We need a three-axis foam gasket dispensing cell for shops that make electrical enclosures and lamp housings. They still stick foam strip in by hand, and the corners leak. The cell should meter and mix two-component polyurethane or silicone and lay it as a closed bead straight into the part. Panels go up to 950 x 650 mm and 50 kg, with grooves anywhere from 15 to 65 mm above the table. Bead speed is 150 mm/s, with up to 3.5 cm³/s of mixed material, and a taught path has to repeat within 0.1 mm. The mix sets within minutes, so the machine must be able to flush itself and catch the waste.

Operators lift the panels on and off from the front, so nothing tall may stand along that edge. Customers put their own guarding round the cell. I want an emergency stop at the table and one at the controls, and the one at the table has to survive a 250 N thump. Each component needs a 10 litre supply on board. The programmer wants a place for a 15.6 inch laptop beside the table.

Everything has to fit in 3.0 x 2.5 m of floor and under 2.3 m, and weigh less than 600 kg so a small forklift can place it. The site gives us 380 V three-phase with neutral on a 16 A socket, 3 kW at most, and shop air at 6 bar. We expect to sell about 20 a year at a middle price: not the cheapest, but no money spent on show. Processes and suppliers are up to you.

# The design

**What the bead asks for**

The nozzle must cover the largest panel and also reach a place to purge and a gauge to check its tip. Those two take the right end of the table, so the X stroke is 1,250 mm, not 950. Y gets 750 mm and Z 70 mm, which puts the tip 10 to 80 mm above the tabletop. Each axis has a little more travel between its switches and its buffers: 10 mm at each end of X and Y, 5 mm on Z.

The forces are small: a head, its hoses and no cutting load. What matters is stiffness at full reach, lost motion, and a mixing ratio that holds from the first millimetre of bead.

**One beam behind the table**

A gantry is stiffer, but its second rail or its posts would stand along the front edge, where the panels come in. A table that travels 1,250 mm under a fixed bridge sweeps 1,280 + 1,250 = 2,530 mm. That leaves no room for a 600 mm cabinet beside it within 3.0 m, and a bridge across it needs a post at the front edge as well.

So the table stays still and one beam stands behind it. A carriage runs along the beam, and an arm slides through the carriage and out over the table. The price is overhang. At full working reach the ram and head, about 14 kg, hang some 0.9 m ahead of the arm's front guide blocks, and the arm's own 22 kg about 0.29 m ahead. Together that is about 185 N m, or 1,000 N over the 185 mm between block pairs. The front pair bears the 36 kg as well, about 1,350 N in all, and each block is rated at 17.8 kN. The bearings have ample reserve; the beam's twist is the weak link.

The beam is therefore heavy 180 x 90 mm profile in 6063-T6, on two 90 x 180 mm columns. The table is lighter profile, tied to the columns. Its top is 8 mm phenolic laminate on bearers 410 mm apart. With 500 N in mid-bay, a strip 300 mm wide sees about 16 MPa.

**Three drives, one motor size**

- **X:** A 16 x 10 ball screw 1.6 m long has its first critical speed near 950 rpm. With the usual fifth kept in reserve it may turn at about 760, and 150 mm/s asks for 900. A module 2 rack has no such limit. A 400 W servo (1.27 N m) with a 10:1 gearbox and a 20-tooth pinion gives 1.27 x 10 x 0.9 / 0.020 = 570 N. Moving about 65 kg at 2 m/s² takes 130 N plus chain drag.
- **Y:** This screw is only about 1 m long, so 16 x 10 works. It gives 1.27 x 0.9 x 2π / 0.010 = 718 N, against 72 N to move 36 kg at the same rate.
- **Z:** A 16 x 5 screw gives 1,436 N against 137 N of weight. It would run back under that weight, so this motor has a brake.

Five minutes of gearbox play at a 20 mm radius is 0.03 mm. The gearbox flange is slotted, so the mesh can be closed to another 0.03 mm.

The arm's rails travel with it, and its blocks stand on the 25 mm carriage plate. The ram hangs below the top of that plate, so the plate has a notch 120 mm wide into which the 90 mm ram draws back.

**Metering close to the head, but not on it**

Pumps on the ram would give the shortest hoses. Each pump with gearbox and motor weighs 3.65 kg, however, and two of them would add about 65 N m at full reach. Pumps at the tanks would put the whole feed run under metering pressure. They stand on a small portal on the carriage instead. At 200 rpm, 1.2 cm³ a turn gives 4 cm³/s from each pump. At 45 bar a pump needs about 0.9 N m plus friction, and its drive gives 5.8.

**A head that can be flushed**

A static mixer has no shaft seal, but it is thrown away whenever the mix sets, and it uses pressure from a line that we hold to 40 bar. We use a driven rotor in an 18 mm chamber. Rotor, cup and nozzle come off for cleaning, and solvent and air enter just under the shaft seal.

Each component passes a needle valve. While shut, it leads the material back to its tank, so the line stays at pressure and the bead can start at its ratio; weighed shots must still prove it. A spring shuts the needle with 138 N, against 65 N from material at 45 bar. Air at 6 bar lifts it with 283 N, against 184 N of spring.

The wetted parts that we make are 304 stainless, except for the needles and the shaft. These are 420, hardened where they seal.

**Tanks, waste and controls**

Each tank is 216 mm in bore and about 465 mm deep at its middle, or 16.5 litres, which leaves air space over a 10 litre fill. At the relief valve's 4.5 bar the lid lifts with 20 kN, shared by four M10 studs.

Tanks, solvent vessel and cabinet share one welded steel base. The purge drain leads to two bins under the table. The table's stop button sits on a 3 mm bracket of S355. A 250 N blow 64 mm from its fold gives 133 MPa across the 80 mm width.

**Making twenty a year**

No casting or extrusion die pays at this volume.

- **Frame:** catalogue profile, sawn, drilled and tapped in jigs.
- **Arm and ram:** linear-module profile sold by the metre.
- **Guide seats:** milled in one set-up on each of beam, arm and ram. One rail of each pair lies against a shoulder, and the other is run in to it.
- **Plates and blocks on the axes:** mostly milled 6061-T6, located by dowels where alignment matters.
- **Head:** turned and milled.
- **Cabinet:** 2 mm DC01, laser cut, folded, welded and powder coated.

Guides, screws, servos, gearboxes, pumps, drag chains and all electrical units are bought.

**Lines that move**

One chain runs behind the beam and a smaller one beside the arm. Shelves part the layers, and the hoses lie outermost. A clamp on the ram takes the hoses' pull before they reach the head. An emergency stop cuts the valves at once, so needles and nozzle shut by spring. After 0.3 s it removes drive torque and the brake's supply.

**Assembly and service**

The stand is bolted up under its beam, then the table is joined and levelled. Rails and rack follow, then carriage, arm and ram. The head is built on a bench and screwed on as one unit, located by dowels. Pumps and drag chains come next, then the tabletop, the cabinet and the tanks, and the hoses last. In service, the union nut frees the mixing cup, and the cabinet door lifts off.

**Check against the brief**

- **Panel size:** met. Even fully lowered, the nozzle covers about 1,060 x 750 mm clear of the gauge.
- **Groove height:** met, 10 to 80 mm.
- **Bead speed:** met. X is set for 400 mm/s and Y for 250.
- **Output:** met for thin materials, at 4 cm³/s per pump; missed for the thickest pastes. At 50 Pa s and full flow each metre of 8 mm hose takes 20 of the 40 bar allowed, so these must run slower. Full flow needs wider hoses and valve passages, still to be worked out from tank to nozzle, and larger, heavier drag chains, none of which the model has yet; before release the buyer must say whether such pastes need 3.5 cm³/s or may be laid more slowly.
- **Repeat within 0.1 mm:** to be tested. X has about 0.06 mm of play.
- **Droop:** the nozzle may hang about 0.8 mm low at full reach in mid-beam, an estimate still to be tested. It repeats, so it is taught out. This is what the open front costs.
- **Front edge:** met. Only the button boxes rise above the tabletop, by about 19 mm.
- **Panel weight:** met for strength: 500 N gives 16 MPa, and compact laminate bears at least 80. A full-size panel rests across both bearers, so it does not load one bay alone.
- **Stops:** met in number and place, one at the table and one on the cabinet door; the blow is met only in part. The bracket bears the 250 N blow: 133 MPa, or 266 if it lands suddenly, against a yield of 355. The plastic button station is not shown to bear it; its maker must confirm 250 N, or a sturdier one is needed.
- **Supply and flushing:** supply is met, with 10 litres in each 16.5 litre tank. Solvent, air and waste bins are there for flushing, but the dose that clears the head before the mix sets is still to be found by trial.
- **Laptop:** met, on a support arm at the right of the table.
- **Floor:** met, about 2.7 x 2.25 m over the moving chain and motor.
- **Height:** met, 2.04 m to the top of the signal tower.
- **Mass:** about 460 kg by estimate, against 600 allowed, to be weighed. The frames stand 70 mm off the floor, but where a forklift takes hold, and the balance on its forks, must be worked out before release.
- **Power:** met. Servos, agitator and 24 V supply add up to 2.3 kW of rated output, which leaves 0.7 kW for losses. The axes use far less than their rating: X needs about 50 W, 130 N at 0.4 m/s, plus chain drag.
- **Air:** met. The needles lift fully at 3.9 bar plus seal friction, and the shop gives 6.
- **Price:** not costed; parts and hours must be priced for twenty a year before anyone can call it a middle price.

design.py (build123d, millimetres) builds the pieces and their assembly, and ends with product, the parts list, where each made piece names the folder of its shop programs. Its other words: bodies: what moves as one, the first standing still; joins: how the copies of a body hold; joints: a tree, each at 0 in the pose drawn; stops: copies that meet at the end of a range; loops: pins that close a linkage; couples: gears, screws, belts and cables; springs: their two ends; cables: drawn only; order: each copy with the way it comes from, and how far; show: about six seconds of the product at work; carries: the load of its use; yearly: how many are made in a year; spec: the ratings, loads, sizes and flows of such a product; drives: what moves each axis; tools: tool points with their payload. Part 1 of 6:

FILE: design.py
"""Three-axis foam gasket dispensing cell: table, cantilever robot, mixing head, control cabinet and tanks."""

import cmath
import math
from contextlib import contextmanager
from itertools import accumulate

from build123d import *


X, Y, Z = Vector(1, 0, 0), Vector(0, 1, 0), Vector(0, 0, 1)
SIDES = (-1, 1)

# ---- Standards
PITCH = {3: 0.5, 4: 0.7, 5: 0.8, 6: 1, 8: 1.25, 10: 1.5, 12: 1.75, 16: 2}  # ISO 261, coarse
CLEAR = {4: 4.5, 5: 5.5, 6: 6.6, 8: 9, 10: 11, 12: 13}  # ISO 273, medium
COUNTERBORE = {4: 8, 5: 9.5, 6: 11, 8: 14}
CAP_HEAD = {4: (7, 3), 5: (8.5, 4), 6: (10, 5), 8: (13, 6), 10: (16, 8)}  # ISO 4762: head, key
BUTTON_HEAD = {4: (7.6, 2.5), 5: (9.5, 3), 6: (10.5, 4), 8: (14, 5)}  # ISO 7380: head, key
WASHER, PLAIN_WASHER, TOOTHED_WASHER = (8.4, 24, 2), (8.4, 16, 1.6), (4.3, 8, 0.5)  # ISO 7093 M8, ISO 7089 M8, DIN 6797 M4: bore, outside, thickness
SLOT_BRIDGE, EARTH_BOSS, WELD_BUSH = (8.4, 24, 8), (4, 14, 8), (8, 14, 20)
SEALING_WASHER = (10.4, 15.9, 2)  # bonded seal for G1/8
SUNK_HEAD = 2.24  # ISO 10642: head over thread
G18, G18_PITCH, G12, G34, G12_PITCH = 9.728, 0.907, 20.955, 26.441, 1.814  # ISO 228: G1/8, G1/2 and G3/4
DOWEL_D, DOWEL_L, DOWEL_IN, DOWEL_SLIP = 5, 16, 8, 5.03  # ISO 2338 m6, pressed into H7 holes; the mating piece takes the stock slip-fit reamer
PANEL_HOLE, PANEL_THREAD = 22.3, 22  # IEC 60947-5-1 buttons, M22 x 1.5
LEAD_IN = 0.5

# ---- Profile, 45 series with slot 10
CELL = 45
HALF = CELL / 2
LIP, SLOT_DEEP, CORE_BORE, PROFILE_R = 4.5, 13.5, 6.8, 3
LIGHT_WALL, HEAVY_WALL = 2, 5  # the stand and the beam are of the heavy series
SLOT = [(5.6, 0), (5, 0.6), (5, LIP), (10.5, LIP), (10.5, 9.5), (6.5, SLOT_DEEP)]
CORE, KEY_HOLE, END_TAP = 15, 7, 24
CAP_T = 4

# ---- Table
TABLE_L, TABLE_W, TABLE_H, TOP_T = 1280, 765, 850, 8
FRAME_Z, LOW_Z = 70, 142.5
LEG_L = TABLE_H - 2 * CELL - FRAME_Z
FRONT_LEG_Y, REAR_LEG_Y = CELL + HALF, TABLE_W - HALF
LEG_XS, EDGE_XS = (CELL, TABLE_L - CELL), (HALF, TABLE_L - HALF)
BEARER_XS = (435, TABLE_L - 435)
TOP_SETBACK = 5
TOP_SCREWS = [(x, y, TABLE_H + TOP_T) for x in EDGE_XS for y in (120, 400, 680)]
FOOT_PLATE_T, FOOT_D, FOOT_STUD_TOP = 15, 90, 90
GUSSET_T = 6
POST_GUSSET, SMALL_GUSSET, LARGE_GUSSET = (35, 43, 22, (0,)), (55, 43, 32, (0,)), (90, 88, 55, (-HALF, HALF))  # radius, width, screw from the corner, screw rows
SHELF_X, SHELF_Y, SHELF_T = (880, 1255), (55, 755), 10
SHELF_Z = LOW_Z + HALF
BIN_TOP, BIN_BOTTOM, BIN_H, BIN_WALL = (280, 300), (252, 272), 332, 2.5
BIN_SPOTS = [((1085, 245), 0), ((1090, 565), 90)]
DRAIN, SMALL_DRAIN, BRANCH_END, WASTE_OFFSET = (1170, 562), (1127, 218), (-40, -245), -107
BIN_RIM, BIN_LID_T = (5, 14), 3
DRAIN_D, WASTE_D, DRAIN_END, DRAIN_SCREW_R, WASTE_SCREW_R, DRAIN_EAR = 110, 50, 515, 66, 36, 60
JIG, JIG_ARM, JIG_T, JIG_POST_D, JIG_POST_L = (1160, 465), 64, 10, 13, 58
BOX_TILT, BOX_H, BOX_D, BRACKET_T, BRACKET_ZS, BRACKET_L = 33, 72, 60, 3, (-30, 36), 105
START_BOX, STOP_BOX = (1030, 130), (95, 85)  # middle, width
BRACKET_EARS, BRACKET_W, BOX_DROP, BOX_SCREW, BOX_TAP = 80, 80, 28, (22, 52), 11
LAPTOP, LAPTOP_TURN, LAPTOP_SIZE, LID_LEAN = (1668, 325), 29, (374, 245, 24), 12
TRAY, TRAY_T, TRAY_Z, TRAY_SCREW = (372, 262, 22), 3, 920, 25
LAPTOP_SCREEN, SUPPORT_Z, SUPPORT_ELBOW = (344, 194), 868, (1500, 650)
TABLE_COVER_X, TABLE_COVER_L, BEAM_COVER_L = 200, 860, 1215
LEG_SADDLE = Vector(TABLE_L, FRONT_LEG_Y, 532)

# ---- Stand and beam
BEAM_Y, BEAM_Z, BEAM_L = 975, 1050, 1680
BEAM_X = (TABLE_L - BEAM_L) / 2
BEAM_TOP, BEAM_FRONT, BEAM_BACK = BEAM_Z + CELL, BEAM_Y - 2 * CELL, BEAM_Y + 2 * CELL
SLEEPER_L, STAND_FEET_Y = 565, (875, 1250)
COLUMN_Z = FRAME_Z + 2 * CELL
COLUMN_L = BEAM_Z - CELL - COLUMN_Z
COLUMN_BORES = [(i * HALF, j * 3 * HALF) for i in SIDES for j in SIDES]
TIE_Z = 602.5
CHAIN_RAIL_X, CHAIN_RAIL_L, CHAIN_RAIL_Z = -200, 990, 867.5
SHORT_POST_X, SHORT_POST_L, HANGER_X = 1052.5, 245, 765
CONDUIT_D, CONDUIT_CLIP_X, CONDUIT_CLIP_ARM = 40, 835, 65
BEAM_EARTH = Vector(850, BEAM_Y + CELL, BEAM_Z - CELL)

# ---- Guides: rail width, height, screw, its hole, counterbore and depth; block height, width, length, steel length, holes along and across, gap
RAIL_20 = dict(w=20, h=17.5, m=5, hole=6, head=9.5, sink=8.5, top=30, block=(44, 77.5, 50.5), holes=(36, 32), gap=4.6)
RAIL_15 = dict(w=15, h=15, m=4, hole=4.5, head=7.5, sink=5.3, top=28, block=(34, 61.4, 39.4), holes=(26, 26), gap=4.3)
RAIL_PITCH = 60
# Rails, blocks and the rack lie in milled seats. One rail of each pair and its blocks are pushed against a shoulder; the other has room, and is run in to it.
SEAT_DEEP, SEAT_ROOM, SEAT_R = 1, 1, 6.5
X_BUFFER_SIZE, Y_BUFFER_SIZE, Z_BUFFER_SIZE = (25, 15, 6, 12), (20, 15, 6, 12), (15, 12, 4, 8)  # across, long, stud and its length
SENSOR, SENSOR_HOLES, SENSOR_SINK, SENSOR_GAP = (40, 26, 12), 10, 4.5, 3
# The work stroke is 1250 x 750 x 70. From 400 mm/s X stops in 2 mm of delay and 5 mm at its peak force, Y from 250 in 2 mm, Z from 100 in 1 mm.
OVERRUN, Z_OVERRUN = 10, 5  # from the switch to the buffer at each end of an axis

# ---- Servos, 60 mm frame, and their gearboxes
SERVO, SERVO_PILOT, SERVO_HOLE, SERVO_FLANGE, SERVO_SHAFT, SERVO_SHAFT_L = 60, 50, 24.75, 8, 14, 30
SERVO_200_L, SERVO_400_L, SERVO_BRAKE_L = 110, 135, 158
SERVO_SHORT_L = 110  # the X motor lifts off its gearbox under the portal
SERVO_HOLES = [(i * SERVO_HOLE, j * SERVO_HOLE) for i in SIDES for j in SIDES]
GEARBOX_L, GEARBOX_FLANGE, GEARBOX_SHAFT_L, GEARBOX_RATIO = 70, (80, 60, 10), 40, 10
GEARBOX_HOLES = [(i * 35, j * 20) for i in SIDES for j in SIDES]
KEY, KEY_OUT = 5, 9  # DIN 6885 key for a 14 shaft

# ---- X axis
ARM_X = 1180
X_RANGE = (-1175, 95)
X_RAIL_L, X_RAIL_YS, X_SEAT_Z = 1560, (BEAM_Y - 3 * HALF, BEAM_Y + 3 * HALF), BEAM_TOP - SEAT_DEEP
CAR_X, CAR_Y, CAR_T = (1020, 1330), (788, 1170), 25
CAR_NOTCH, CAR_NOTCH_Y = 120, 888  # the ram draws back into it
CAR_Z = X_SEAT_Z + RAIL_20["top"] - SEAT_DEEP
CAR_TOP = CAR_Z + CAR_T
CARRIAGE = Vector(ARM_X, BEAM_Y, CAR_Z)
X_BLOCK_XS = ((1095, 1265), (1095, 1260))  # on the front and the rear rail
MODULE, PINION_TEETH, BACKLASH, RACK_SIZE, RACK_TEETH, RACK_SCREW_PITCH = 2, 20, 0.1, 24, 215, 125
RACK_Y, RACK_BACK, RACK_SINK = BEAM_Y + HALF, 8, 9.5
MESH_CLOSED, MESH_SLOT = 0.1, 2  # the gearbox is pushed along its slots toward the rack until 0.03 of play is left
PINION_R = MODULE * PINION_TEETH / 2
PINION = Vector(1280, RACK_Y + RACK_BACK - RACK_SIZE + MODULE - PINION_R + MESH_CLOSED, X_SEAT_Z + 4)
PINION_FACE, PINION_HUB_D, PINION_L = 20, 32, 37
RACK_X = PINION.X - 194 * math.pi * MODULE
END_STOP, X_BUFFER_OFF = (30, 150, 55), 42
GUARD_W, GUARD_YS, GUARD_H, GUARD_GAP, GUARD_HOLES = 84, (-31.5, 14.5), 26, 4, [(-34, -6), (34, -6)]
X_FLAG, X_FLAG_X = (50, 12, 64), 1265
X_SENSOR_XS = [X_FLAG_X + end + i * (X_FLAG[0] / 2 - OVERRUN) for i, end in zip(SIDES, X_RANGE)]
X_FLAG_Y = BEAM_FRONT - SENSOR[2] - SENSOR_GAP - X_FLAG[1] / 2

# ---- Y axis: the arm is a channel that is open below. It and the ram are the body profiles of linear modules, which are sold by the metre
Y_RANGE = (-587, 183)  # between the switches the nozzle goes from 5 to 755, all of it over the tabletop
ARM, ARM_Y, ARM_L, CHANNEL, ARM_CHANNEL_H = 90, 723, 990, 46, 66
Y_BLOCK_Z = CAR_TOP - SEAT_DEEP
Y_SEAT_Z = Y_BLOCK_Z + RAIL_20["top"]
ARM_Z = Y_SEAT_Z - SEAT_DEEP
Y_SCREW_Z = ARM_Z + 36
Y_GAUGE, Z_GAUGE = 35, 34
Y_RAIL_L, Y_RAIL_Y, Y_BLOCK_YS = 1040, 1223, (930, 1115)
SMALL_SLOT = [(3, 0), (3, 2), (5.5, 2), (5.5, 4.5), (3.5, 6.5)]
PLATE_T = 20
ARM_END_HOLES, END_DOWELS = [(i * 31, v) for i in SIDES for v in (-7, 41)], [(i * 28, -17) for i in SIDES]
Y_HOLDER_Y, HOLDER_W, HOLDER_T, HOLDER_NOSE, HOLDER_SCREW, HOLDER_DOWEL = 1000, 42, 30, 25, 12, 9
DOG, DOG_Z, DOG_HOLE_Z, DOG_HOLES = (23, 40, 35), ARM_Z + 2, ARM_Z + 10, [(-12, 0), (0, 0)]
Y_STOP_X, Y_STOP_Y, Y_STOP_BAR, Y_STOP_LUG, Y_STOP_H = 1264, 1058, (20, 120), (27, 28), 53
Y_BUFFER_TIP = Y_STOP_LUG[1] / 2 + Y_BUFFER_SIZE[1]
Y_SENSOR_OFF = Y_BUFFER_TIP + OVERRUN
DOG_YS = (Y_STOP_Y - Y_BUFFER_TIP - Y_RANGE[1] - DOG[1] / 2, Y_STOP_Y + Y_BUFFER_TIP - Y_RANGE[0] + DOG[1] / 2)
Y_BUFFER = (-27, 43)

# ---- Ball screws 16 mm, with their bearings and motor lanterns
BALL_D, Y_LEAD, Z_LEAD = 16, 10, 5
NUT_D, NUT_FLANGE, NUT_FLAT, NUT_FLANGE_T, NUT_PCD = 28, 48, 40, 10, 38  # DIN 69051 flange
NUT_HOLES = [(i * NUT_PCD / 2 * math.sqrt(0.5), j * NUT_PCD / 2 * math.sqrt(0.5)) for i in SIDES for j in SIDES]
FIXED_BEARING, FLOATING_BEARING = (12, 28, 8), (10, 26, 8)  # 7001 or 6001, and 6000
FIXED_FLOOR, FLOATING_FLOOR, BEARING_CLEAR = 6, 8, 24
SHIM = (22, 27.8, 0.5)  # chosen at assembly so that the outer rings are nipped by 0.02
LANTERN, LANTERN_WINDOW, LANTERN_FOOT, LANTERN_R = (90, 60, 65), (54, 43), 10, 7
LANTERN_HOLES = [(i * 37, j * 20) for i in SIDES for j in SIDES]
COUPLING_D, COUPLING_L, COUPLING_HUB, COUPLING_DROP, DRIVE_END = 30, 35, 12, 17, 10
JOURNAL_L, SCREW_END = 26, PLATE_T - FIXED_FLOOR + LANTERN[2] - COUPLING_DROP - COUPLING_L + COUPLING_HUB

# ---- Z axis: the ram is a channel that is open behind
Z_RANGE = (-75, 5)
RAM, RAM_WEB, RAM_Z, RAM_L = (90, 45), 5, 1085, 380
RAM_TOP = RAM_Z + RAM_L
FRONT_PLATE_Y, FRONT_PLATE_W = ARM_Y - PLATE_T, 104
Z_BUFFER_L, Z_SQUEEZE, Z_BUFFER_NOTCH = Z_BUFFER_SIZE[1], 3, 30  # when a buffer is squeezed so far, the top plate lands on the front plate, or the stop bar on the nut holder
FRONT_PLATE_TOP = RAM_TOP + Z_RANGE[0] - Z_SQUEEZE
Z_SEAT_Y = FRONT_PLATE_Y + SEAT_DEEP - RAIL_15["top"]
RAM_BACK = Z_SEAT_Y + SEAT_DEEP
RAM_FRONT = RAM_BACK - RAM[1]
Z_SCREW_Y = RAM_FRONT + 31
RAM_END_HOLES = [(i * 31, v) for i in SIDES for v in (-7, 6)]
Z_RAIL_L, Z_BLOCK_ZS, Z_HOLDER_Z = 240, (1290, 1352), 1243
Z_RAIL_Z = RAM_TOP - Z_RAIL_L / 2
Z_BUFFER_Y = Z_SEAT_Y + 15
STOP_BAR, STOP_BAR_RELIEF = (82, 23, 15), 3  # the relief passes the ball nut
STOP_BAR_Z = Z_HOLDER_Z - HOLDER_T / 2 - Z_BUFFER_L - Z_RANGE[1] - STOP_BAR[2] / 2
Z_FLAG_Z, Z_FLAG_H, Z_FLAG_L, Z_FLAG_T, Z_FLAG_FOOT, Z_FLAG_HOLES = 1320, 44, 94, 6, 18, 14
Z_SENSOR_ZS = [Z_FLAG_Z + end + k * (Z_FLAG_H / 2 - Z_OVERRUN) for k, end in zip(SIDES, Z_RANGE)]
CARRIAGE_EARTHS = [Vector(x, 985, CAR_TOP) for x in (1097, 1113)]
ARM_EARTHS, RAM_EARTH = [Vector(ARM_X + i * 8, ARM_Y, 1320) for i in SIDES], Vector(ARM_X - 20, 709, RAM_TOP + PLATE_T)
SADDLES = [Vector(ARM_X + 15, RAM_FRONT, z) for z in (1358, 1422)]
HOSE_CLAMP, HOSE_CLAMP_D, HOSE_CLAMP_STUD = Vector(1092, RAM_FRONT + 8, 1300), 32, 12

# ---- Mixing head; heights are from the top face of the head body
HEAD_BRACKET_Z, HEAD_BRACKET_H, HEAD_BRACKET_D = 1175, 60, 20
HEAD = Vector(ARM_X, RAM_FRONT - HEAD_BRACKET_D - SERVO / 2, 1094)
HOUSING_H, HEAD_BODY_H, HEAD_BODY_D, SPIGOT_H = 115, 45, 76, 4
HEAD_BRACKET_HOLES, HEAD_BRACKET_DOWELS = [(i * 37, j * 18) for i in SIDES for j in SIDES], [(i * 37, 0) for i in SIDES]
HOUSING_HOLES, HOUSING_DOWELS = [(i * 24, j * 13) for i in SIDES for j in SIDES], [(i * 24, 0) for i in SIDES]
HEAD_BODY_HOLES = [(i * 22, j * 22) for i in SIDES for j in SIDES]
SPACER_L, COUPLING_ROOM = 30, 36
BEARING_TOP = SPIGOT_H + 2 * FIXED_BEARING[2] + SPACER_L
SEAL, SEAL_FLOOR, CHAMBER_D = (12, 22, 7), -14, 18  # the seal's closed face is the chamber's roof, and the purge enters just under it
SEAL_TOP, SEAL_CLIP_GROOVE = SEAL_FLOOR + SEAL[2], (23, 1.1)  # DIN 472
WEEP_Z, WEEP_D, TOMMY_D = -3.3, 4, 3  # what passes the seal runs out below the bearings; a pin through this hole holds the shaft while the rotor is undone
BOSS_M, BOSS_PITCH, BOSS_END = 30, 1.5, -57
ROTOR_D, ROTOR_L, ROTOR_TOP, ROTOR_T, ROTOR_ROOT = 16.5, 50, -16, 9, 10  # its end stands out of the body for a 9 mm spanner
ROTOR_GROOVES = [(-6 - 8 * k, -10 - 8 * k) for k in range(5)]
SHAFT_TOP = HOUSING_H - COUPLING_DROP - COUPLING_L + COUPLING_HUB
CUP_L, CUP_NECK, CUP_FLATS, PINCH_VALVE, CHECK_VALVE_L, STROKE_SCREW_L = 21, 22, (19, 8), (52, 34, 27), 32, 30
NOZZLE_L, NOZZLE_COLLAR, NOZZLE_FLATS = 47, (20, 6), 17  # the tip works from 10 to 80 above the tabletop
OUTLET_D, NOZZLE_BORE, NOZZLE_LAND = 5, 4, 12  # 4 cm3/s of 50 Pa s leave 15 bar in the chamber
VALVE, VALVE_ZS, VALVE_BODY_L, CYLINDER_L, VALVE_CAP_T, VALVE_TIE, TIE_HOLE = 40, (-26, -21), 52, 37, 18, 14, 4.8
SPRING_POCKET, TIE_SINK = (23, 10), 14.4  # in the cap
VALVE_TIES = [(i * VALVE_TIE, j * VALVE_TIE) for i in SIDES for j in SIDES]
VALVE_PORTS, AIR_PORT, PURGE_Z = (14, 37), 15.5, -16
NEEDLE_D, PASSAGE_D, ORIFICE_D, PASSAGE_L, NEEDLE_LIFT = 4.96, 8, 2.5, 16, 3
NEEDLE_CONE, NEEDLE_POINT, RETURN_LAP = 15, 1.3, 1  # the slender cone throttles from 1.5 of lift on, as the stroke screw sets it
GUIDE_D, GALLERY_L, WAIST_D = 5, 28, 3
WAIST_LEAD_D, WAIST_LEAD_ANGLE = 4.4, 15  # a cone behind the waist opens the O-ring and the rod seal's lip as the needle goes in
# A spigot centres the valve body in the head, and a bush the cylinder on the body, so that seat, guide and piston lie in one line.
PILOT_D, PILOT_PLAY, PILOT_L, PILOT_GROOVE = 14, 0.02, 7, (11.7, 2)
BUSH_L, BUSH_IN, LEAK_Z, LEAK_D = 12, 4, 4, 3  # between the material's seal and the air's, the bush is open to a leak hole
ROD_SEAL, AIR_SEAL_POCKET = (5, 9, 4), (7.5, 2)
CYLINDER_D, CYLINDER_FLOOR, PISTON_T, PISTON_AT = 25, 12, 8, 19
POINT = math.tan(math.radians(31))  # depth of a 118 degree drill's point over its radius
SEAT = PASSAGE_L + (PASSAGE_D - ORIFICE_D) / 2 * POINT
NEEDLE_L = SEAT + VALVE_BODY_L + PISTON_AT
RETURN_EDGE = GALLERY_L + (PASSAGE_D - GUIDE_D) / 2 * POINT  # the needle covers it after RETURN_LAP of lift
# The spring shuts with 138 N, against 65 N from 45 bar of material; air at 6 bar lifts with 283 N, against 184 N.
SPRING = dict(wire=2.5, outer=22, active_coils=3.5, free_length=29, fitted_length=CYLINDER_L + SPRING_POCKET[1] - PISTON_AT - PISTON_T)

# ---- Portal with the metering pumps; it is open in front, where the ram comes in
POST_XS, POST_YS, POST_L = (CAR_X[0] + HALF, CAR_X[1] - HALF), (847.5, 1020), 224
PORTAL_Z = CAR_TOP + POST_L + HALF
PORTAL_Y = POST_YS[0] - HALF
PORTAL_RAIL_L = (POST_YS[1] - POST_YS[0] + CELL, 390)
DECK_T, DECK_Z, DECK_YS, DECK_BAY_Y = 12, PORTAL_Z + HALF, (865, POST_YS[1] + HALF), 925
DECK_SCREWS = [(x, y, DECK_Z + DECK_T) for x in POST_XS for y in (880, 1020)]
PUMP_XS, PUMP_Y, PUMP_H = (1080, 1290), 960, 46
VALVE_PITCH, ISLAND_D, ISLAND_H, ISLAND_FOOT = 19, 44, 62, 12
ISLANDS = {"Valve island": (Vector(1218, 1018), 4), "Purge valves": (Vector(1134, 1018), 2)}  # place, number of valves
REGULATOR_X, SERVICE_UNIT_X, JUNCTION_BOX, JUNCTION_Z = 1175, 1400, (100, 100, 48), 1219

# ---- Drag chains: pitch, height, width, side plate, screws and their place; links; bend a link; camber of the last links
X_CHAIN = dict(p=62.5, h=52, w=84, t=5, m=5, screw=HALF, links=22, bend=36, camber=3.5, free=4)
Y_CHAIN = dict(p=47, h=40, w=60, t=4, m=4, screw=10, links=31, bend=36, camber=1.1, free=8)
# The place of each line in a chain, by its diameter: across, and toward the inside of the bend. Hoses lie outermost, and shelves part the layers
X_CHAIN["lanes"] = {21: [(-23, -9.5), (2, -9.5)], 11: [(25, -15.5), (25, -3.5)], 7: [(10 * k, 8.8) for k in range(-3, 4)], 6: [(-32, 18.2), (-24, 18.2)], 5: [(8 * k, 18.2) for k in range(-2, 4)], 3.5: [(32, 18.2)]}
Y_CHAIN["lanes"] = {11: [(13 * k - 19.5, -9.5) for k in range(4)], 7: [(8.5 * k + 4, 3) for k in range(3)], 5: [(6.5 * k - 17, 3) for k in range(3)], 6: [(-21, 12.5)],
                    4: [(7 * k - 12, 12.5) for k in range(4)], 3.5: [(18, 12.5)]}
X_CHAIN["shelves"], Y_CHAIN["shelves"] = (3, 13), (-3, 7.5)
CHAIN_BAR, CHAIN_SHELF = 4, 1.5
TAIL_T, TAIL_X, X_CHAIN_Y, X_CHAIN_START, X_CHAIN_END = 6, (930, 1062), BEAM_BACK + CELL, 690, 915
Y_CHAIN_X, Y_CHAIN_START, Y_CHAIN_END, Y_CHAIN_Z = 1100, 1245, 780, 1325
CHAIN_SUPPORT_Y, CHAIN_SUPPORT_T, CHAIN_SUPPORT_TANG = (1098, 1730), 10, 40
TAIL_SCREWS = [(x, X_CHAIN_Y + j * 30, CAR_TOP) for x in (1032, 1052) for j in SIDES]
CHAIN_SUPPORT_SCREWS = [(Y_CHAIN_X, y, CAR_TOP) for y in (1110, 1155)]
Y_BRACKET_T, Y_BRACKET_W, Y_BRACKET_Y, Y_BRACKET_HOLE_Z = 4, 40, 757, ARM_Z + 82

# ---- Cabinet on its base frame
CAB_X, CAB_Y, CAB_W, CAB_D, CAB_TOP, SHEET = 1580, 1025, 600, 320, 1735, 2
TUBE, TUBE_WALL, BASE_L = 50, 3, 1060
FOOT_NUT_H = 10.8  # ISO 4032 M12: one is welded under the frame, and one locks the foot against it
CAB_Z = FRAME_Z + TUBE
CAB_MID, CAB_BACK = CAB_X + CAB_W / 2, CAB_Y + CAB_D
DOOR_D, DOOR_GAP, DOOR_Z, RETURNS, PAN_H = 20, 4, 275, (30, 52), 20
SHELL_Y = CAB_Y + DOOR_D + DOOR_GAP
DOOR_W, PANEL_H, PANEL_SPACER = CAB_W - 2, 150, (5.3, 10, SHELL_Y - CAB_Y - SHEET)
PANEL_Z = CAB_Z + 2 + PANEL_H / 2
PANEL_SCREWS = [(CAB_MID + i * 282, CAB_Y, PANEL_Z + j * 45) for i in SIDES for j in SIDES]
APRON_SCREWS = [(CAB_MID + k * 150, CAB_Y, PANEL_Z - 50) for k in (-1, 0, 1)]  # above the floor's flange
# A lip stands all round the opening, outside the lock and inside the hinges, and presses 3 into the door's foam gasket
OPENING_XS, OPENING_ZS = (CAB_X + RETURNS[0], CAB_X + CAB_W - RETURNS[1]), (300, 1705)
LIP_XS, LIP_ZS, LIP_H, GASKET = (1594, 2133), (292, 1718), 15, (12, 10)
RATING_PLATE, RATING_PLATE_SIZE = (1255, 1702), (120, 40, 0.5)
FLOOR_SCREWS = [(CAB_MID + i * 275, y, CAB_Z) for i in SIDES for y in (1100, 1300)]
HINGE, HINGE_ZS, HINGE_LEAF = (CAB_X + CAB_W - 9, CAB_Y + 9), (400, 800, 1200, 1600), 5
LOCK, DOOR_SWING = (1618, 980), 105
HMI, HMI_SIZE, HMI_CUT, HMI_SCREEN, HMI_DEPTH = (1890, 1589), (190, 155), (174, 139), (152, 116), 40
BUTTON_X, BUTTON_ZS, COLLAR_D, COLLAR_H = 2067, (1631, 1558, 1457), 29.5, 11
TOWER, TOWER_D, TOWER_BASE, TOWER_TIER = (1692, 1150), 48, 108, 61
ISOLATOR, FAN, FAN_CUT, OUTLET = (1230, 1532), (1187, 432), 125, (1187, 1600)
CONDUIT, CONDUIT_M = (1200, 200), 50
MAINS, MAINS_M, SERVICE, SERVICE_M, PLUG_D = (1800, 200), 25, (1700, 200), 32, 62  # glands in the back wall
PLATE, PLATE_Z, MOUNT_T, STANDOFF = (480, 1300), 1000, 4, 20
PLATE_Y = CAB_BACK - SHEET - STANDOFF - MOUNT_T
PLATE_SCREWS = [(CAB_MID + i * 225, PLATE_Z + j * 630) for i in SIDES for j in (-1, 0, 1)]
DIN_L, DIN_ZS, DUCT_ZS, DUCT = 440, (1550, 1350, 560), (1450, 1250, 930, 680), (440, 40, 60)
DIN_SCREW, DUCT_SCREW = 212, 180
DRIVE_XS, DRIVE_Z, DRIVE_SIZE = [CAB_MID + 75 * (k - 2.5) for k in range(6)], 1090, (60, 162, 155)
FILTER, FILTER_SIZE = (1780, 805), (190, 70, 50)

# ---- Tanks on their rack
RACK_POST_YS, RACK_POST_L, RACK_T = (1770, 2060), 305, 5
RACK_SHELF, RACK_TOP = (630, 340), CAB_Z + RACK_POST_L + RACK_T
TANK_XS, TANK_Y, TANK_D, TANK_H, TANK_WALL, TANK_SKIRT, DISH_H = (2075, 1685), 1915, 220, 410, 2, 10, 45
TANK_RING_D, TANK_RING_T, TANK_EAR_R, TANK_EAR_D, LID_T = 250, 20, 135, 40, 15
LID_GROOVE, AGITATOR_GROOVE, LID_EARTH = (240, 6, 4), (48, 4, 2.4), (0, -85)  # grooves: outside, width, depth
LID_TOP = RACK_TOP + TANK_H + LID_T
LID_PORTS = {"probe": (-55, 55), "air": (-55, -55), "return": (55, 55), "relief": (55, -55)}
FILLER, SPARGER, SPARGER_L, RING_WELD = (0, 87), (-87, 0), 390, 4  # the shell ends below the top ring's face, so that the weld lies in its bore
DRYER, DRYER_D, DRYER_H, DRYER_SCREW = (CAB_MID, 1800), 70, 320, 22
AGITATOR_SCREW_R, AGITATOR_FLANGE_T, AGITATOR_SHAFT, AGITATOR_REACH, PADDLE = 56, 10, 16, 440, (130, 70, 3)
BOSS_D, BOSS_L, BOSS_SPIGOT, TANK_VALVE_L, PROBE_L, KNOB_STUD = 34, 22, 28, 60, 410, 30
VESSEL, VESSEL_D, VESSEL_H, STOOL_POST_L, STOOL = (2135, 1570), 216, 355, 180, 190
VESSEL_CHIME = 20  # its foot ring stands round the stool's plate
HOOP_Z, HOOP_BORE, HOOP_W, HOOP_POST_Y = 600, VESSEL_D + 8, 10, 1715  # a hoop round its upper bead keeps it from tipping


# ======================================================================================================================
# Features
# ======================================================================================================================
hole_table = []


def at(point, z=Z, x=None):
    """A place with its z axis, and its x axis if that matters."""
    return Plane(Vector(point), x_dir=x, z_dir=z).location


def spread(centre, pattern, u=X, v=Y):
    """A flat pattern laid out about a point."""
    return [Vector(centre) + u * a + v * b for a, b in pattern]


def grid(a, b):
    return [(i * a, j * b) for i in SIDES for j in SIDES]


def pair(a):
    return [(-a, 0), (a, 0)]


def ring(r, count, start=0):
    return [(r * math.cos(math.radians(start + 360 * k / count)), r * math.sin(math.radians(start + 360 * k / count))) for k in range(count)]


def row(pitch, count):
    return [((k - (count - 1) / 2) * pitch, 0) for k in range(count)]


def mirrored(half):
    return half + [(-a, b) for a, b in reversed(half)]


def slab(xs, ys, zs, mode=Mode.ADD):
    """A box between limits; one number stands for that size about the middle."""
    (x0, x1), (y0, y1), (z0, z1) = (sorted(s) if isinstance(s, tuple) else (-s / 2, s / 2) for s in (xs, ys, zs))
    with Locations((x0, y0, z0)):
        Box(x1 - x0, y1 - y0, z1 - z0, align=Align.MIN, mode=mode)


def rods(points, way, d, length, mode=Mode.ADD):
    with Locations(*[at(p, way) for p in points]):
        Cylinder(d / 2, length, align=(Align.CENTER, Align.CENTER, Align.MIN), mode=mode)


def pad(size, r, zs, centre=(0, 0), mode=Mode.ADD):
    """A rounded rectangle between two heights."""
    with BuildSketch(Plane.XY.offset(zs[0])) as plan:
        with Locations(centre):
            RectangleRounded(*size, r)
    extrude(plan.sketch, amount=zs[1] - zs[0], dir=Z, mode=mode)


def hexagon(flats, zs):
    with BuildSketch(Plane.XY.offset(zs[0])) as plan:
        RegularPolygon(flats / 2, 6, major_radius=False)
    extrude(plan.sketch, amount=zs[1] - zs[0], dir=Z)


def turned(outline, mode=Mode.ADD):
    """Revolves (diameter, z) points about Z."""
    with BuildSketch(Plane.XZ) as half:
        with BuildLine():
            Polyline(*[(d / 2, z) for d, z in outline], close=True)
        make_face()
    revolve(half.sketch.faces(), Axis.Z, mode=mode)


def listed(kind, points, out, d, depth, **more):
    hole_table.extend(dict(kind=kind, at=Vector(p), out=Vector(out), d=d, depth=depth, **more) for p in points)


def cones(points, out, top, bottom, depth):
    with Locations(*[at(p, -out) for p in points]):
        Cone(top / 2, bottom / 2, depth, align=(Align.CENTER, Align.CENTER, Align.MIN), mode=Mode.SUBTRACT)


def drilled(points, out, d, depth, through=True):
    """Holes whose mouths face along out; a blind one ends in the drill's point."""
    rods(points, -out, d, depth, Mode.SUBTRACT)
    if not through:
        cones([Vector(p) - out * depth for p in points], out, d, 0, d / 2 * POINT)
    listed("drill", points, out, d, depth, through=through)


def tapped(points, out, m, depth, through=False, pitch=None, core=None):
    """Threads, over a core hole that is three pitches deeper."""
    pitch = pitch or PITCH[m]
    core = core or round((m - pitch) * 10 + 0.01) / 10
    deep = depth if through else depth + 3 * pitch
    drilled(points, out, core, deep, through)
    rods(points, -out, m, depth, Mode.SUBTRACT)
    listed("tap", points, out, m, depth, through=through, pitch=pitch)


def reamed(points, out, d, depth, through=True):
    """Holes to H7; a blind one is drilled 2 deeper."""
    deep = depth if through else depth + 2
    drilled(points, out, round(20 * (d - (0.2 if through else 0.1))) / 20, deep, through)
    rods(points, -out, d, deep, Mode.SUBTRACT)
    listed("ream", points, out, d, depth, through=through)


def dowel_holes(points, out, d=DOWEL_D):
    reamed(points, out, d, DOWEL_IN + 1, through=False)


def counterbored(points, out, m, depth, sink):
    drilled(points, out, CLEAR[m], depth)
    rods(points, -out, COUNTERBORE[m], sink, Mode.SUBTRACT)
    listed("counterbore", points, out, COUNTERBORE[m], sink)


def countersunk(points, out, m, depth):
    drilled(points, out, CLEAR[m], depth)
    cones(points, out, SUNK_HEAD * m, m, (SUNK_HEAD - 1) * m / 2)
    listed("countersink", points, out, SUNK_HEAD * m, SUNK_HEAD * m / 2)


def bored(points, out, d, depth, fit=False, through=False):
    """Milled bores; a fit is bored to H7 and has a lead-in."""
    rods(points, -out, d, depth, Mode.SUBTRACT)
    if fit:
        cones(points, out, d + 2 * LEAD_IN, d, LEAD_IN)
    listed("bore", points, out, d, depth, fit=fit, through=through)


def grooved(point, out, outside, width, depth):
    """A round groove for an O-ring."""
    with BuildSketch(Plane(Vector(point), z_dir=out)) as plan:
        Circle(outside / 2)
        Circle(outside / 2 - width, mode=Mode.SUBTRACT)
    extrude(plan.sketch, amount=depth, dir=-out, mode=Mode.SUBTRACT)
    listed("groove", [point], out, outside, depth, width=width)


def seat(origin, out, along, lengthwise, across, depth=SEAT_DEEP):
    """A milled recess between limits, along and across a face from origin; it may run out over the face's edges."""
    (a0, a1), (b0, b1) = sorted(lengthwise), sorted(across)
    plane = Plane(Vector(origin), x_dir=along, z_dir=out)
    with BuildSketch(plane) as plan:
        with Locations(((a0 + a1) / 2, (b0 + b1) / 2)):
            RectangleRounded(a1 - a0, b1 - b0, SEAT_R)
    extrude(plan.sketch, amount=depth, dir=-out, mode=Mode.SUBTRACT)
    listed("seat", [plane.from_local_coords(((a0 + a1) / 2, (b0 + b1) / 2))], out, b1 - b0, depth, length=a1 - a0, along=along)


def run_out(length):
    """The limits of a seat that runs out at both ends of a length from 0."""
    return -SEAT_R - 1, length + SEAT_R + 1


def folded(path, t, r, plane):
    """Section of sheet, t thick to the left of a path that only turns left, with inner bend radius r."""
    points = [Vector(*p) for p in path]
    lefts = [Z.cross((b - a).normalized()) for a, b in zip(points, points[1:])]
    inner = [p + (m + n) * (t / (1 + m.dot(n))) for p, m, n in zip(points, lefts[:1] + lefts, lefts + lefts[-1:])]
    with BuildSketch(plane) as section:
        with BuildLine():
            FilletPolyline(*points, radius=r + t)
            FilletPolyline(*inner, radius=r)
            Line(points[0], inner[0])
            Line(points[-1], inner[-1])
        make_face()
    return section.sketch


def pan(w, h, depth, t):
    """A tray on z = 0 with four flanges that rise to depth; its corners are relieved."""
    for plane, across, along in ((Plane.XZ, w, h), (Plane.YZ, h, w)):
        section = folded([(-across / 2, depth), (-across / 2, 0), (across / 2, 0), (across / 2, depth)], t, t, plane.offset(-along / 2 + 2 * t))
        extrude(section, amount=along - 4 * t, dir=plane.z_dir)


# ======================================================================================================================
# Table and stand
# ======================================================================================================================
def cells(n):
    return [(k + 0.5 - n / 2) * CELL for k in range(n)]


def profile_section(nx, ny):
    w, h = nx * CELL, ny * CELL
    mouths = [Location((x, j * h / 2), 90 + 90 * j) for x in cells(nx) for j in SIDES] + [Location((i * w / 2, y), 90 * i) for y in cells(ny) for i in SIDES]
    cores = [(x, y) for x in cells(nx) for y in cells(ny)]
    wall = HEAVY_WALL if ny > 1 else LIGHT_WALL
    (side, knee), (floor, _) = SLOT[-2:]
    with BuildSketch() as section:
        RectangleRounded(w, h, PROFILE_R)
        RectangleRounded(w - 2 * wall, h - 2 * wall, 1, mode=Mode.SUBTRACT)
        with Locations(mouths):
            Polygon(*mirrored([(side + wall, 0), (side + wall, knee + 0.4 * wall), (floor + 0.4 * wall, SLOT_DEEP + wall)]), align=None)
        if wall == HEAVY_WALL:
            with Locations(grid(w / 2 - 1.5 * wall, h / 2 - 1.5 * wall)):
                Rectangle(2 * wall, 2 * wall)
        with Locations(cores):
            Rectangle(CORE, CORE)
        with Locations(mouths):
            Polygon(*mirrored(SLOT), align=None, mode=Mode.SUBTRACT)
        with Locations(cores):
            Circle(CORE_BORE / 2, mode=Mode.SUBTRACT)
    return section.sketch


def strut(nx, ny, length, low=(), high=(), keys_x=(), keys_y=()):
    """A length of profile along z. low, high: core bores tapped M8 at each end; keys: holes along x or y for the key of a core screw."""
    section = profile_section(nx, ny)
    with BuildPart() as part:
        extrude(section, amount=length)
        for bores, z, out in ((low, 0, -Z), (high, length, Z)):
            if bores:
                tapped([(x, y, z) for x, y in bores], out, 8, END_TAP)
        if keys_x:
            drilled([(nx * HALF, y, z) for y, z in keys_x], X, KEY_HOLE, nx * CELL - SLOT_DEEP + 1)
        if keys_y:
            drilled([(x, ny * HALF, z) for x, z in keys_y], Y, KEY_HOLE, ny * CELL - SLOT_DEEP + 1)
    return part.part


ONE, TWO = [(0, 0)], pair(HALF)
SIDE_RAIL_L, LOW_SIDE_L, LOW_RAIL_L, REAR_RAIL_L = TABLE_W - CELL, REAR_LEG_Y - FRONT_LEG_Y - CELL, TABLE_L - 4 * CELL, TABLE_L - 2 * CELL
BEARER_L = TABLE_W - 2 * CELL


def make_front_leg():
    return strut(2, 1, LEG_L, TWO, TWO[1:], [(0, LOW_Z - FRAME_Z)], [(HALF, LOW_Z - FRAME_Z)])


def make_rear_leg():
    return strut(2, 1, LEG_L, TWO, TWO[1:], [(0, LOW_Z - FRAME_Z)], [(HALF, z - FRAME_Z) for z in (LOW_Z, TIE_Z - HALF, TIE_Z + HALF)])


def make_low_rail():
    return strut(1, 1, LOW_RAIL_L, ONE, ONE)


def make_low_side_rail():
    return strut(1, 1, LOW_SIDE_L, ONE, ONE)


def make_side_rail():
    keys = [(x, REAR_LEG_Y - CELL) for x in cells(2)]
    return strut(2, 1, SIDE_RAIL_L, TWO, (), [(0, FRONT_LEG_Y - CELL), (0, REAR_LEG_Y - CELL)], keys)


def make_front_rail():
    return strut(2, 1, TABLE_L, keys_y=[(x, z) for x in cells(2) for z in EDGE_XS] + [(HALF, z) for z in BEARER_XS])


def make_rear_rail():
    return strut(2, 1, REAR_RAIL_L, TWO, TWO, keys_y=[(HALF, z - CELL) for z in BEARER_XS])


def make_bearer():
    return strut(1, 1, BEARER_L, ONE, ONE)


def make_tie():
    return strut(2, 1, BEAM_FRONT - TABLE_W, TWO)


def make_sleeper():
    with BuildPart() as part:
        add(strut(2, 2, SLEEPER_L, keys_y=[(x, BEAM_Y + y - TABLE_W) for x, y in COLUMN_BORES]))
        drilled([(0, CELL, y - TABLE_W) for y in STAND_FEET_Y], Y, 18, FOOT_STUD_TOP - FRAME_Z + 4)
    return part.part


def make_column():
    return strut(2, 4, COLUMN_L, COLUMN_BORES, COLUMN_BORES, [(y, CELL + z) for y, z in grid(HALF, HALF)])


def make_cross_tie():
    return strut(2, 2, LOW_RAIL_L, grid(HALF, HALF), grid(HALF, HALF))


def make_beam():
    with BuildPart() as part:
        add(strut(4, 2, BEAM_L, keys_y=[(y, leg + x - BEAM_X) for leg in LEG_XS for x, y in COLUMN_BORES] + [(3 * HALF, HANGER_X - BEAM_X), (-HALF, SHORT_POST_X - BEAM_X)]))
        tapped([(BEAM_EARTH.Y - BEAM_Y, -CELL, BEAM_EARTH.X - BEAM_X)], -Y, 4, HEAVY_WALL, through=True)
        half = RAIL_20["w"] / 2
        for y, across in zip((*X_RAIL_YS, RACK_Y), ((-half - 2 * SEAT_ROOM, half), (-half - SEAT_ROOM, half + SEAT_ROOM), (RACK_BACK - RACK_SIZE - SEAT_ROOM, RACK_BACK))):
            seat((y - BEAM_Y, CELL, 0), Y, Z, run_out(BEAM_L), across)
    return part.part


CHAIN_RAIL_SCREWS = (HALF, 3 * HALF, HANGER_X)


def make_chain_rail():
    with BuildPart() as part:
        add(strut(2, 1, CHAIN_RAIL_L))
        drilled([(CELL, 0, x - CHAIN_RAIL_X) for x in CHAIN_RAIL_SCREWS], X, CLEAR[8], 2 * CELL - SLOT_DEEP + 1)
    return part.part


def make_short_post():
    return strut(1, 1, SHORT_POST_L, high=ONE)


HANGER_L = BEAM_Z - CELL - CHAIN_RAIL_Z + HALF


def make_hanger():
    return strut(1, 1, HANGER_L, high=ONE)


def make_portal_post():
    return strut(1, 1, POST_L, ONE, ONE)


def portal_rail(length):
    keys = [(0, y - PORTAL_Y) for y in POST_YS]
    return strut(1, 1, length, keys_x=keys, keys_y=keys)


def make_left_portal_rail():
    return portal_rail(PORTAL_RAIL_L[0])


def make_right_portal_rail():
    return portal_rail(PORTAL_RAIL_L[1])


def make_portal_tie():
    return strut(1, 1, POST_XS[1] - POST_XS[0] - CELL, ONE, ONE)


def make_foot_plate():
    with BuildPart() as part:
        pad((2 * CELL, CELL), PROFILE_R, (0, FOOT_PLATE_T))
        tapped([(0, 0, FOOT_PLATE_T)], Z, 16, FOOT_PLATE_T, through=True)
        counterbored(spread((0, 0, FOOT_PLATE_T), TWO), Z, 8, FOOT_PLATE_T, FOOT_PLATE_T - GUSSET_T)
    return part.part


DRAIN_SCREWS = spread((*DRAIN, 0), ring(DRAIN_SCREW_R, 3, DRAIN_EAR)) + spread((*SMALL_DRAIN, 0), ring(WASTE_SCREW_R, 3, 90))


def make_tabletop():
    with BuildPart() as part:
        pad((TABLE_L, TABLE_W - TOP_SETBACK), PROFILE_R, (0, TOP_T), (TABLE_L / 2, (TABLE_W + TOP_SETBACK) / 2))
        countersunk([(x, y, TOP_T) for x, y, _ in TOP_SCREWS], Z, 8, TOP_T)
        countersunk([p + Z * TOP_T for p in DRAIN_SCREWS], Z, 4, TOP_T)
        bored([(HEAD.X, HEAD.Y, TOP_T)], Z, 36, TOP_T, through=True)
        bored([(*SMALL_DRAIN, TOP_T)], Z, 20, TOP_T, through=True)
        drilled([(*JIG, TOP_T)], Z, CLEAR[8], TOP_T)
    return part.part


def make_shelf():
    notch_x, notch_ys = TABLE_L - 2 * CELL - 3, (2 * CELL + 3, TABLE_W - CELL - 3)
    (x0, x1), (y0, y1) = SHELF_X, SHELF_Y
    with BuildPart() as part:
        with BuildSketch() as plan:
            Polygon((x0, y0), (notch_x, y0), (notch_x, notch_ys[0]), (x1, notch_ys[0]), (x1, notch_ys[1]), (notch_x, notch_ys[1]), (notch_x, y1), (x0, y1), align=None)
            fillet(plan.vertices(), 7)
        extrude(amount=SHELF_T)
    return part.part


def make_jig_base():
    with BuildPart() as part:
        with BuildSketch() as plan:
            SlotCenterToCenter(2 * JIG_ARM, 20)
            SlotCenterToCenter(2 * JIG_ARM, 20, rotation=90)
            fillet(plan.vertices().sort_by_distance((0, 0, 0))[:4], 10)
        extrude(amount=JIG_T)
        tapped(spread((0, 0, JIG_T), ring(JIG_ARM, 4)), Z, 6, JIG_T, through=True)
        drilled([(0, 0, JIG_T)], Z, CLEAR[8], JIG_T)
    return part.part


JIG_POST = [(0, -9), (5, -9), (6, -8.5), (6, -2), (4.6, -2), (4.6, 0), (JIG_POST_D, 0), (JIG_POST_D, JIG_POST_L - 1), (JIG_POST_D - 2, JIG_POST_L), (0, JIG_POST_L)]


def make_jig_post():
    with BuildPart() as part:
        turned(JIG_POST)
    return part.part


BOX_DOWN = Vector(0, -math.sin(math.radians(BOX_TILT)), -math.cos(math.radians(BOX_TILT)))
BOX_OUT = X.cross(BOX_DOWN) * -1
BRACKET_FOLD = Z * BRACKET_ZS[1]


def make_box_bracket():
    """The ears lie on the rail at y = 0, about its upper slot at z = 0; the leaf is folded over and down."""
    leaf_end = BRACKET_FOLD + BOX_DOWN * BRACKET_L
    ear_top = BRACKET_FOLD.Z - 2 * BRACKET_T / math.tan(math.radians(BOX_TILT / 2))
    section = folded([(0, BRACKET_ZS[0]), (0, BRACKET_FOLD.Z), (leaf_end.Y, leaf_end.Z)], BRACKET_T, BRACKET_T, Plane.YZ.offset(-BRACKET_W / 2))
    with BuildPart() as part:
        extrude(section, amount=BRACKET_W, dir=X)
        slab(2 * BRACKET_EARS + 24, (-BRACKET_T, 0), (BRACKET_ZS[0], ear_top - 4))
        rods(spread((0, 0, 0), pair(BRACKET_EARS)), -Y, CLEAR[6], BRACKET_T, Mode.SUBTRACT)
        rods(spread(BRACKET_FOLD + BOX_DOWN * (BOX_SCREW[1] + BOX_DROP), pair(BOX_SCREW[0])), -BOX_OUT, CLEAR[4], BRACKET_T, Mode.SUBTRACT)
    return part.part


def make_laptop_tray():
    with BuildPart() as part:
        pan(*TRAY, TRAY_T)
        rods(spread((0, 0, 0), grid(TRAY_SCREW, TRAY_SCREW)), Z, CLEAR[4], TRAY_T, Mode.SUBTRACT)
    return part.part


# ======================================================================================================================
# X axis
# ======================================================================================================================
def block_holes(rail):
    return grid(rail["holes"][0] / 2, rail["holes"][1] / 2)


def rail_holes(length):
    return row(RAIL_PITCH, int((length - 50) // RAIL_PITCH) + 1)


X_BLOCKS = [Vector(x, y, X_SEAT_Z) for xs, y in zip(X_BLOCK_XS, X_RAIL_YS) for x in xs]
Y_BLOCKS = [Vector(ARM_X + i * Y_GAUGE, y, Y_SEAT_Z) for i in SIDES for y in Y_BLOCK_YS]
X_BLOCK_SCREWS = [p for b in X_BLOCKS for p in spread((b.X, b.Y, CAR_TOP), block_holes(RAIL_20))]
Y_BLOCK_SCREWS = [p for b in Y_BLOCKS for p in spread((b.X, b.Y, CAR_Z), block_holes(RAIL_20), Y, X)]
POST_SCREWS = [Vector(x, y, CAR_Z) for x in POST_XS for y in POST_YS]
POST_CORNER = Vector(POST_XS[1], PORTAL_Y, CAR_TOP)
Y_HOLDER_SCREWS = spread((ARM_X, Y_HOLDER_Y, CAR_Z), pair(HOLDER_SCREW))
Y_HOLDER_DOWELS = spread((ARM_X, Y_HOLDER_Y, Y_BLOCK_Z), pair(HOLDER_DOWEL), Y, X)
X_FLAG_SCREWS = spread((X_FLAG_X, X_FLAG_Y, CAR_TOP), pair(8))
Y_STOP_SCREWS = spread((Y_STOP_X, Y_STOP_Y, CAR_TOP), pair(10), Y, X)
X_GEARBOX = Vector(PINION.X, PINION.Y, CAR_TOP)
GUARD_SCREWS = spread(X_GEARBOX, GUARD_HOLES)
BLOCK_SINK, END_SINK, HOLDER_SINK, POST_SINK = 9.4, 7, 11, 14

def make_carriage_plate():
    def here(points):
        return [Vector(p) - CARRIAGE for p in points]

    w, d, half = CAR_X[1] - CAR_X[0], CAR_Y[1] - CAR_Y[0], RAIL_20["block"][0] / 2
    left, front, notch = CAR_X[0] - CARRIAGE.X, CAR_Y[0] - CARRIAGE.Y, CAR_NOTCH_Y - CAR_Y[0]
    with BuildPart() as part:
        with BuildSketch() as plan:
            with Locations((left, front)):
                Rectangle(w, d, align=Align.MIN)
            with Locations((0, front)):
                Rectangle(CAR_NOTCH, 2 * notch, mode=Mode.SUBTRACT)
            fillet(plan.vertices(), 9)
        extrude(amount=CAR_T)
        seat((0, front, CAR_T), Z, Y, (notch - 2 * SEAT_R - 9, run_out(d)[1]), (-Y_GAUGE - half - SEAT_ROOM, Y_GAUGE + half))
        for y, across in zip(X_RAIL_YS, ((-half, half + 2 * SEAT_ROOM), (-half - SEAT_ROOM, half + SEAT_ROOM))):
            seat((left, y - CARRIAGE.Y, 0), -Z, X, run_out(w), across)
        counterbored(here(X_BLOCK_SCREWS + X_FLAG_SCREWS + GUARD_SCREWS), Z, 5, CAR_T, BLOCK_SINK)
        counterbored(here(Y_BLOCK_SCREWS), -Z, 5, CAR_T, BLOCK_SINK)
        counterbored(here(Y_HOLDER_SCREWS), -Z, 6, CAR_T, HOLDER_SINK)
        counterbored(here(POST_SCREWS), -Z, 8, CAR_T, POST_SINK)
        dowel_holes(here(Y_HOLDER_DOWELS), Z)
        bored(here([X_GEARBOX]), Z, SERVO_PILOT + MESH_SLOT, CAR_T, through=True)
        tapped(here(spread(X_GEARBOX, GEARBOX_HOLES) + TAIL_SCREWS + CHAIN_SUPPORT_SCREWS), Z, 5, 12)
        tapped(here(CARRIAGE_EARTHS), Z, 4, 8)
        tapped(here(Y_STOP_SCREWS), Z, 6, 14)
        tapped(here([POST_CORNER - Y * POST_GUSSET[2]]), Z, 8, 16)
    return part.part


def make_end_stop():
    w, length, h = END_STOP
    _, _, m, stud_l = X_BUFFER_SIZE
    with BuildPart() as part:
        slab(w, length, (0, h))
        fillet(part.edges().filter_by(Axis.X).group_by(Axis.Z)[-1], 35)
        counterbored(spread((0, 0, h), TWO, Y, X), Z, 8, h, h - 40)
        tapped(spread((w / 2, 0, CAR_Z + CAR_T / 2 - BEAM_TOP), pair(X_BUFFER_OFF), Y, Z), X, m, stud_l + 2)
    return part.part


def make_x_flag():
    with BuildPart() as part:
        slab(X_FLAG[0], X_FLAG[1], (-X_FLAG[2], 0))
        fillet(part.edges().filter_by(Axis.Y).group_by(Axis.Z)[0], 6)
        tapped(spread((0, 0, 0), pair(8)), Z, 5, 12)
    return part.part


PINION_BLANK = [(SERVO_SHAFT + 1, 0), (2 * (PINION_R + MODULE), 0), (2 * (PINION_R + MODULE), PINION_FACE), (PINION_HUB_D, PINION_FACE), (PINION_HUB_D, PINION_L - LEAD_IN), (PINION_HUB_D - 1, PINION_L),
                (SERVO_SHAFT + 1, PINION_L), (SERVO_SHAFT, PINION_L - LEAD_IN), (SERVO_SHAFT, LEAD_IN)]
SET_SCREW_Z = (PINION_FACE + PINION_L) / 2


def tooth_gap():
    """One gap of the involute pinion, about +x."""
    base, root, tip = PINION_R * math.cos(math.radians(20)), PINION_R - 1.25 * MODULE, PINION_R + MODULE + 0.2

    def involute(r):
        angle = math.acos(min(base / r, 1))
        return math.tan(angle) - angle

    def flank(r, side):
        half = (math.pi * MODULE + 2 * BACKLASH) / 4 / PINION_R + involute(r) - involute(PINION_R)
        return r * math.cos(half), side * r * math.sin(half)

    radii = [base + (tip - base) * (k / 5) ** 1.5 for k in range(6)]
    with BuildSketch() as gap:
        with BuildLine():
            for side in SIDES:
                Spline(*[flank(r, side) for r in radii])
                Line(flank(root, side), flank(base, side))
            Line(flank(root, -1), flank(root, 1))
            Polyline(flank(tip, -1), (tip + 1, 0), flank(tip, 1))
        make_face()
    return gap.sketch


def make_pinion():
    gap = tooth_gap()
    with BuildPart() as part:
        turned(PINION_BLANK)
        with BuildSketch():
            with PolarLocations(0, PINION_TEETH, start_angle=180 / PINION_TEETH):
                add(gap)
        extrude(amount=PINION_FACE, mode=Mode.SUBTRACT)
        slab((0, KEY_OUT + 0.3), KEY, (0, PINION_L), Mode.SUBTRACT)
        tapped([(PINION_HUB_D / 2, 0, SET_SCREW_Z)], X, 5, PINION_HUB_D / 2 - KEY_OUT, through=True)
    return part.part


def make_pinion_guard():
    """Hangs under the carriage round the pinion, and is open toward the rack."""
    r = PINION_R + MODULE + GUARD_GAP
    with BuildPart() as part:
        pad((GUARD_W, GUARD_YS[1] - GUARD_YS[0]), 3, (-GUARD_H, 0), (0, sum(GUARD_YS) / 2))
        rods([(0, 0, 0)], -Z, 2 * r, GUARD_H, Mode.SUBTRACT)
        slab(2 * r, (0, GUARD_YS[1]), (-GUARD_H, 0), Mode.SUBTRACT)
        tapped(spread((0, 0, 0), GUARD_HOLES), Z, 5, 12)
    return part.part


def make_tail_plate():
    with BuildPart() as part:
        pad((TAIL_X[1] - TAIL_X[0], X_CHAIN["w"] - 4), 5, (0, TAIL_T), (sum(TAIL_X) / 2 - X_CHAIN_END, 0))
        rods([(x - X_CHAIN_END, y - X_CHAIN_Y, 0) for x, y, _ in TAIL_SCREWS], Z, CLEAR[5] + 0.5, TAIL_T, Mode.SUBTRACT)
        tapped(spread((X_CHAIN["p"] / 2, 0, TAIL_T), pair(X_CHAIN["screw"]), Y, X), Z, 5, TAIL_T, through=True)
    return part.part


def island_holes(count):
    return pair((count * VALVE_PITCH + ISLAND_FOOT + 2) / 2)


def make_deck():
    origin = Vector(ARM_X, PUMP_Y, DECK_Z)
    with BuildPart() as part:
        with BuildSketch() as plan:
            with Locations((sum(CAR_X) / 2 - ARM_X, DECK_YS[0] - PUMP_Y)):
                Rectangle(CAR_X[1] - CAR_X[0], DECK_YS[1] - DECK_YS[0], align=(Align.CENTER, Align.MIN))
                Rectangle(POST_XS[1] - POST_XS[0] - CELL, 2 * (DECK_BAY_Y - DECK_YS[0]), mode=Mode.SUBTRACT)
            fillet(plan.vertices(), 6)
        extrude(amount=DECK_T)
        drilled([Vector(p) - origin for p in DECK_SCREWS], Z, CLEAR[8], DECK_T)
        tapped([p for x in PUMP_XS for p in spread((x - ARM_X, 0, DECK_T), GEARBOX_HOLES)], Z, 5, DECK_T, through=True)
        tapped([p for place, count in ISLANDS.values() for p in spread(place - Vector(ARM_X, PUMP_Y, -DECK_T), island_holes(count))], Z, 4, DECK_T, through=True)
    return part.part


# ======================================================================================================================
# Y and Z axes
# ======================================================================================================================
def arm_section():
    low = ARM_Z - Y_SCREW_Z
    with BuildSketch() as section:
        with Locations((0, low + ARM / 2)):
            RectangleRounded(ARM, ARM, 1)
        with Locations((0, low)):
            RectangleRounded(CHANNEL, 2 * ARM_CHANNEL_H, 2, mode=Mode.SUBTRACT)
        with Locations([Location((i * ARM / 2, low + v), 90 * i) for i in SIDES for v in (HALF, 3 * HALF)] + [Location((0, low + ARM), 180)]):
            Polygon(*mirrored(SMALL_SLOT), align=None, mode=Mode.SUBTRACT)
        with Locations(*[(i * 31, low + 53) for i in SIDES]):
            RectangleRounded(9, 32, 2, mode=Mode.SUBTRACT)
        with Locations((0, low + 75)):
            RectangleRounded(44, 10, 2, mode=Mode.SUBTRACT)
    return section.sketch


def make_arm():
    """Along z from its front end; y is up from the ball screw's axis."""
    low, section = ARM_Z - Y_SCREW_Z, arm_section()
    with BuildPart() as part:
        extrude(section, amount=ARM_L)
        for i, room in zip(SIDES, (0, SEAT_ROOM)):
            seat((0, low, 0), -Y, Z, run_out(ARM_L), (i * (Y_GAUGE - RAIL_20["w"] / 2 - room), i * (ARM / 2 + 2)))
        for z, out in ((0, -Z), (ARM_L, Z)):
            tapped(spread((0, 0, z), ARM_END_HOLES), out, 6, 14)
            dowel_holes(spread((0, 0, z), END_DOWELS), out)
        tapped([(i * Y_GAUGE, low + SEAT_DEEP, Y_RAIL_Y + s - ARM_Y) for i in SIDES for s, _ in rail_holes(Y_RAIL_L)], -Y, 5, 12.5)
        tapped([(-ARM / 2, DOG_HOLE_Z - Y_SCREW_Z, y + s - ARM_Y) for y in DOG_YS for s, _ in DOG_HOLES], -X, 5, 10.5)
        tapped([(ARM / 2, Y_BRACKET_HOLE_Z - Y_SCREW_Z, Y_BRACKET_Y + i * 10 - ARM_Y) for i in SIDES], X, 5, 10.5)
    return part.part


def ram_section():
    front, back = RAM_FRONT - Z_SCREW_Y, RAM_BACK - Z_SCREW_Y
    with BuildSketch() as section:
        with Locations((0, (front + back) / 2)):
            RectangleRounded(*RAM, 2)
        with Locations((0, back)):
            RectangleRounded(CHANNEL, 2 * (RAM[1] - RAM_WEB), 0.8, mode=Mode.SUBTRACT)
        with Locations([Location((i * RAM[0] / 2, front + 26), 90 * i) for i in SIDES]):
            Polygon(*mirrored(SMALL_SLOT), align=None, mode=Mode.SUBTRACT)
        with Locations(*[(i * 27, front) for i in SIDES]):
            Polygon((-2, 0), (2, 0), (0, 2), align=None, mode=Mode.SUBTRACT)
    return section.sketch
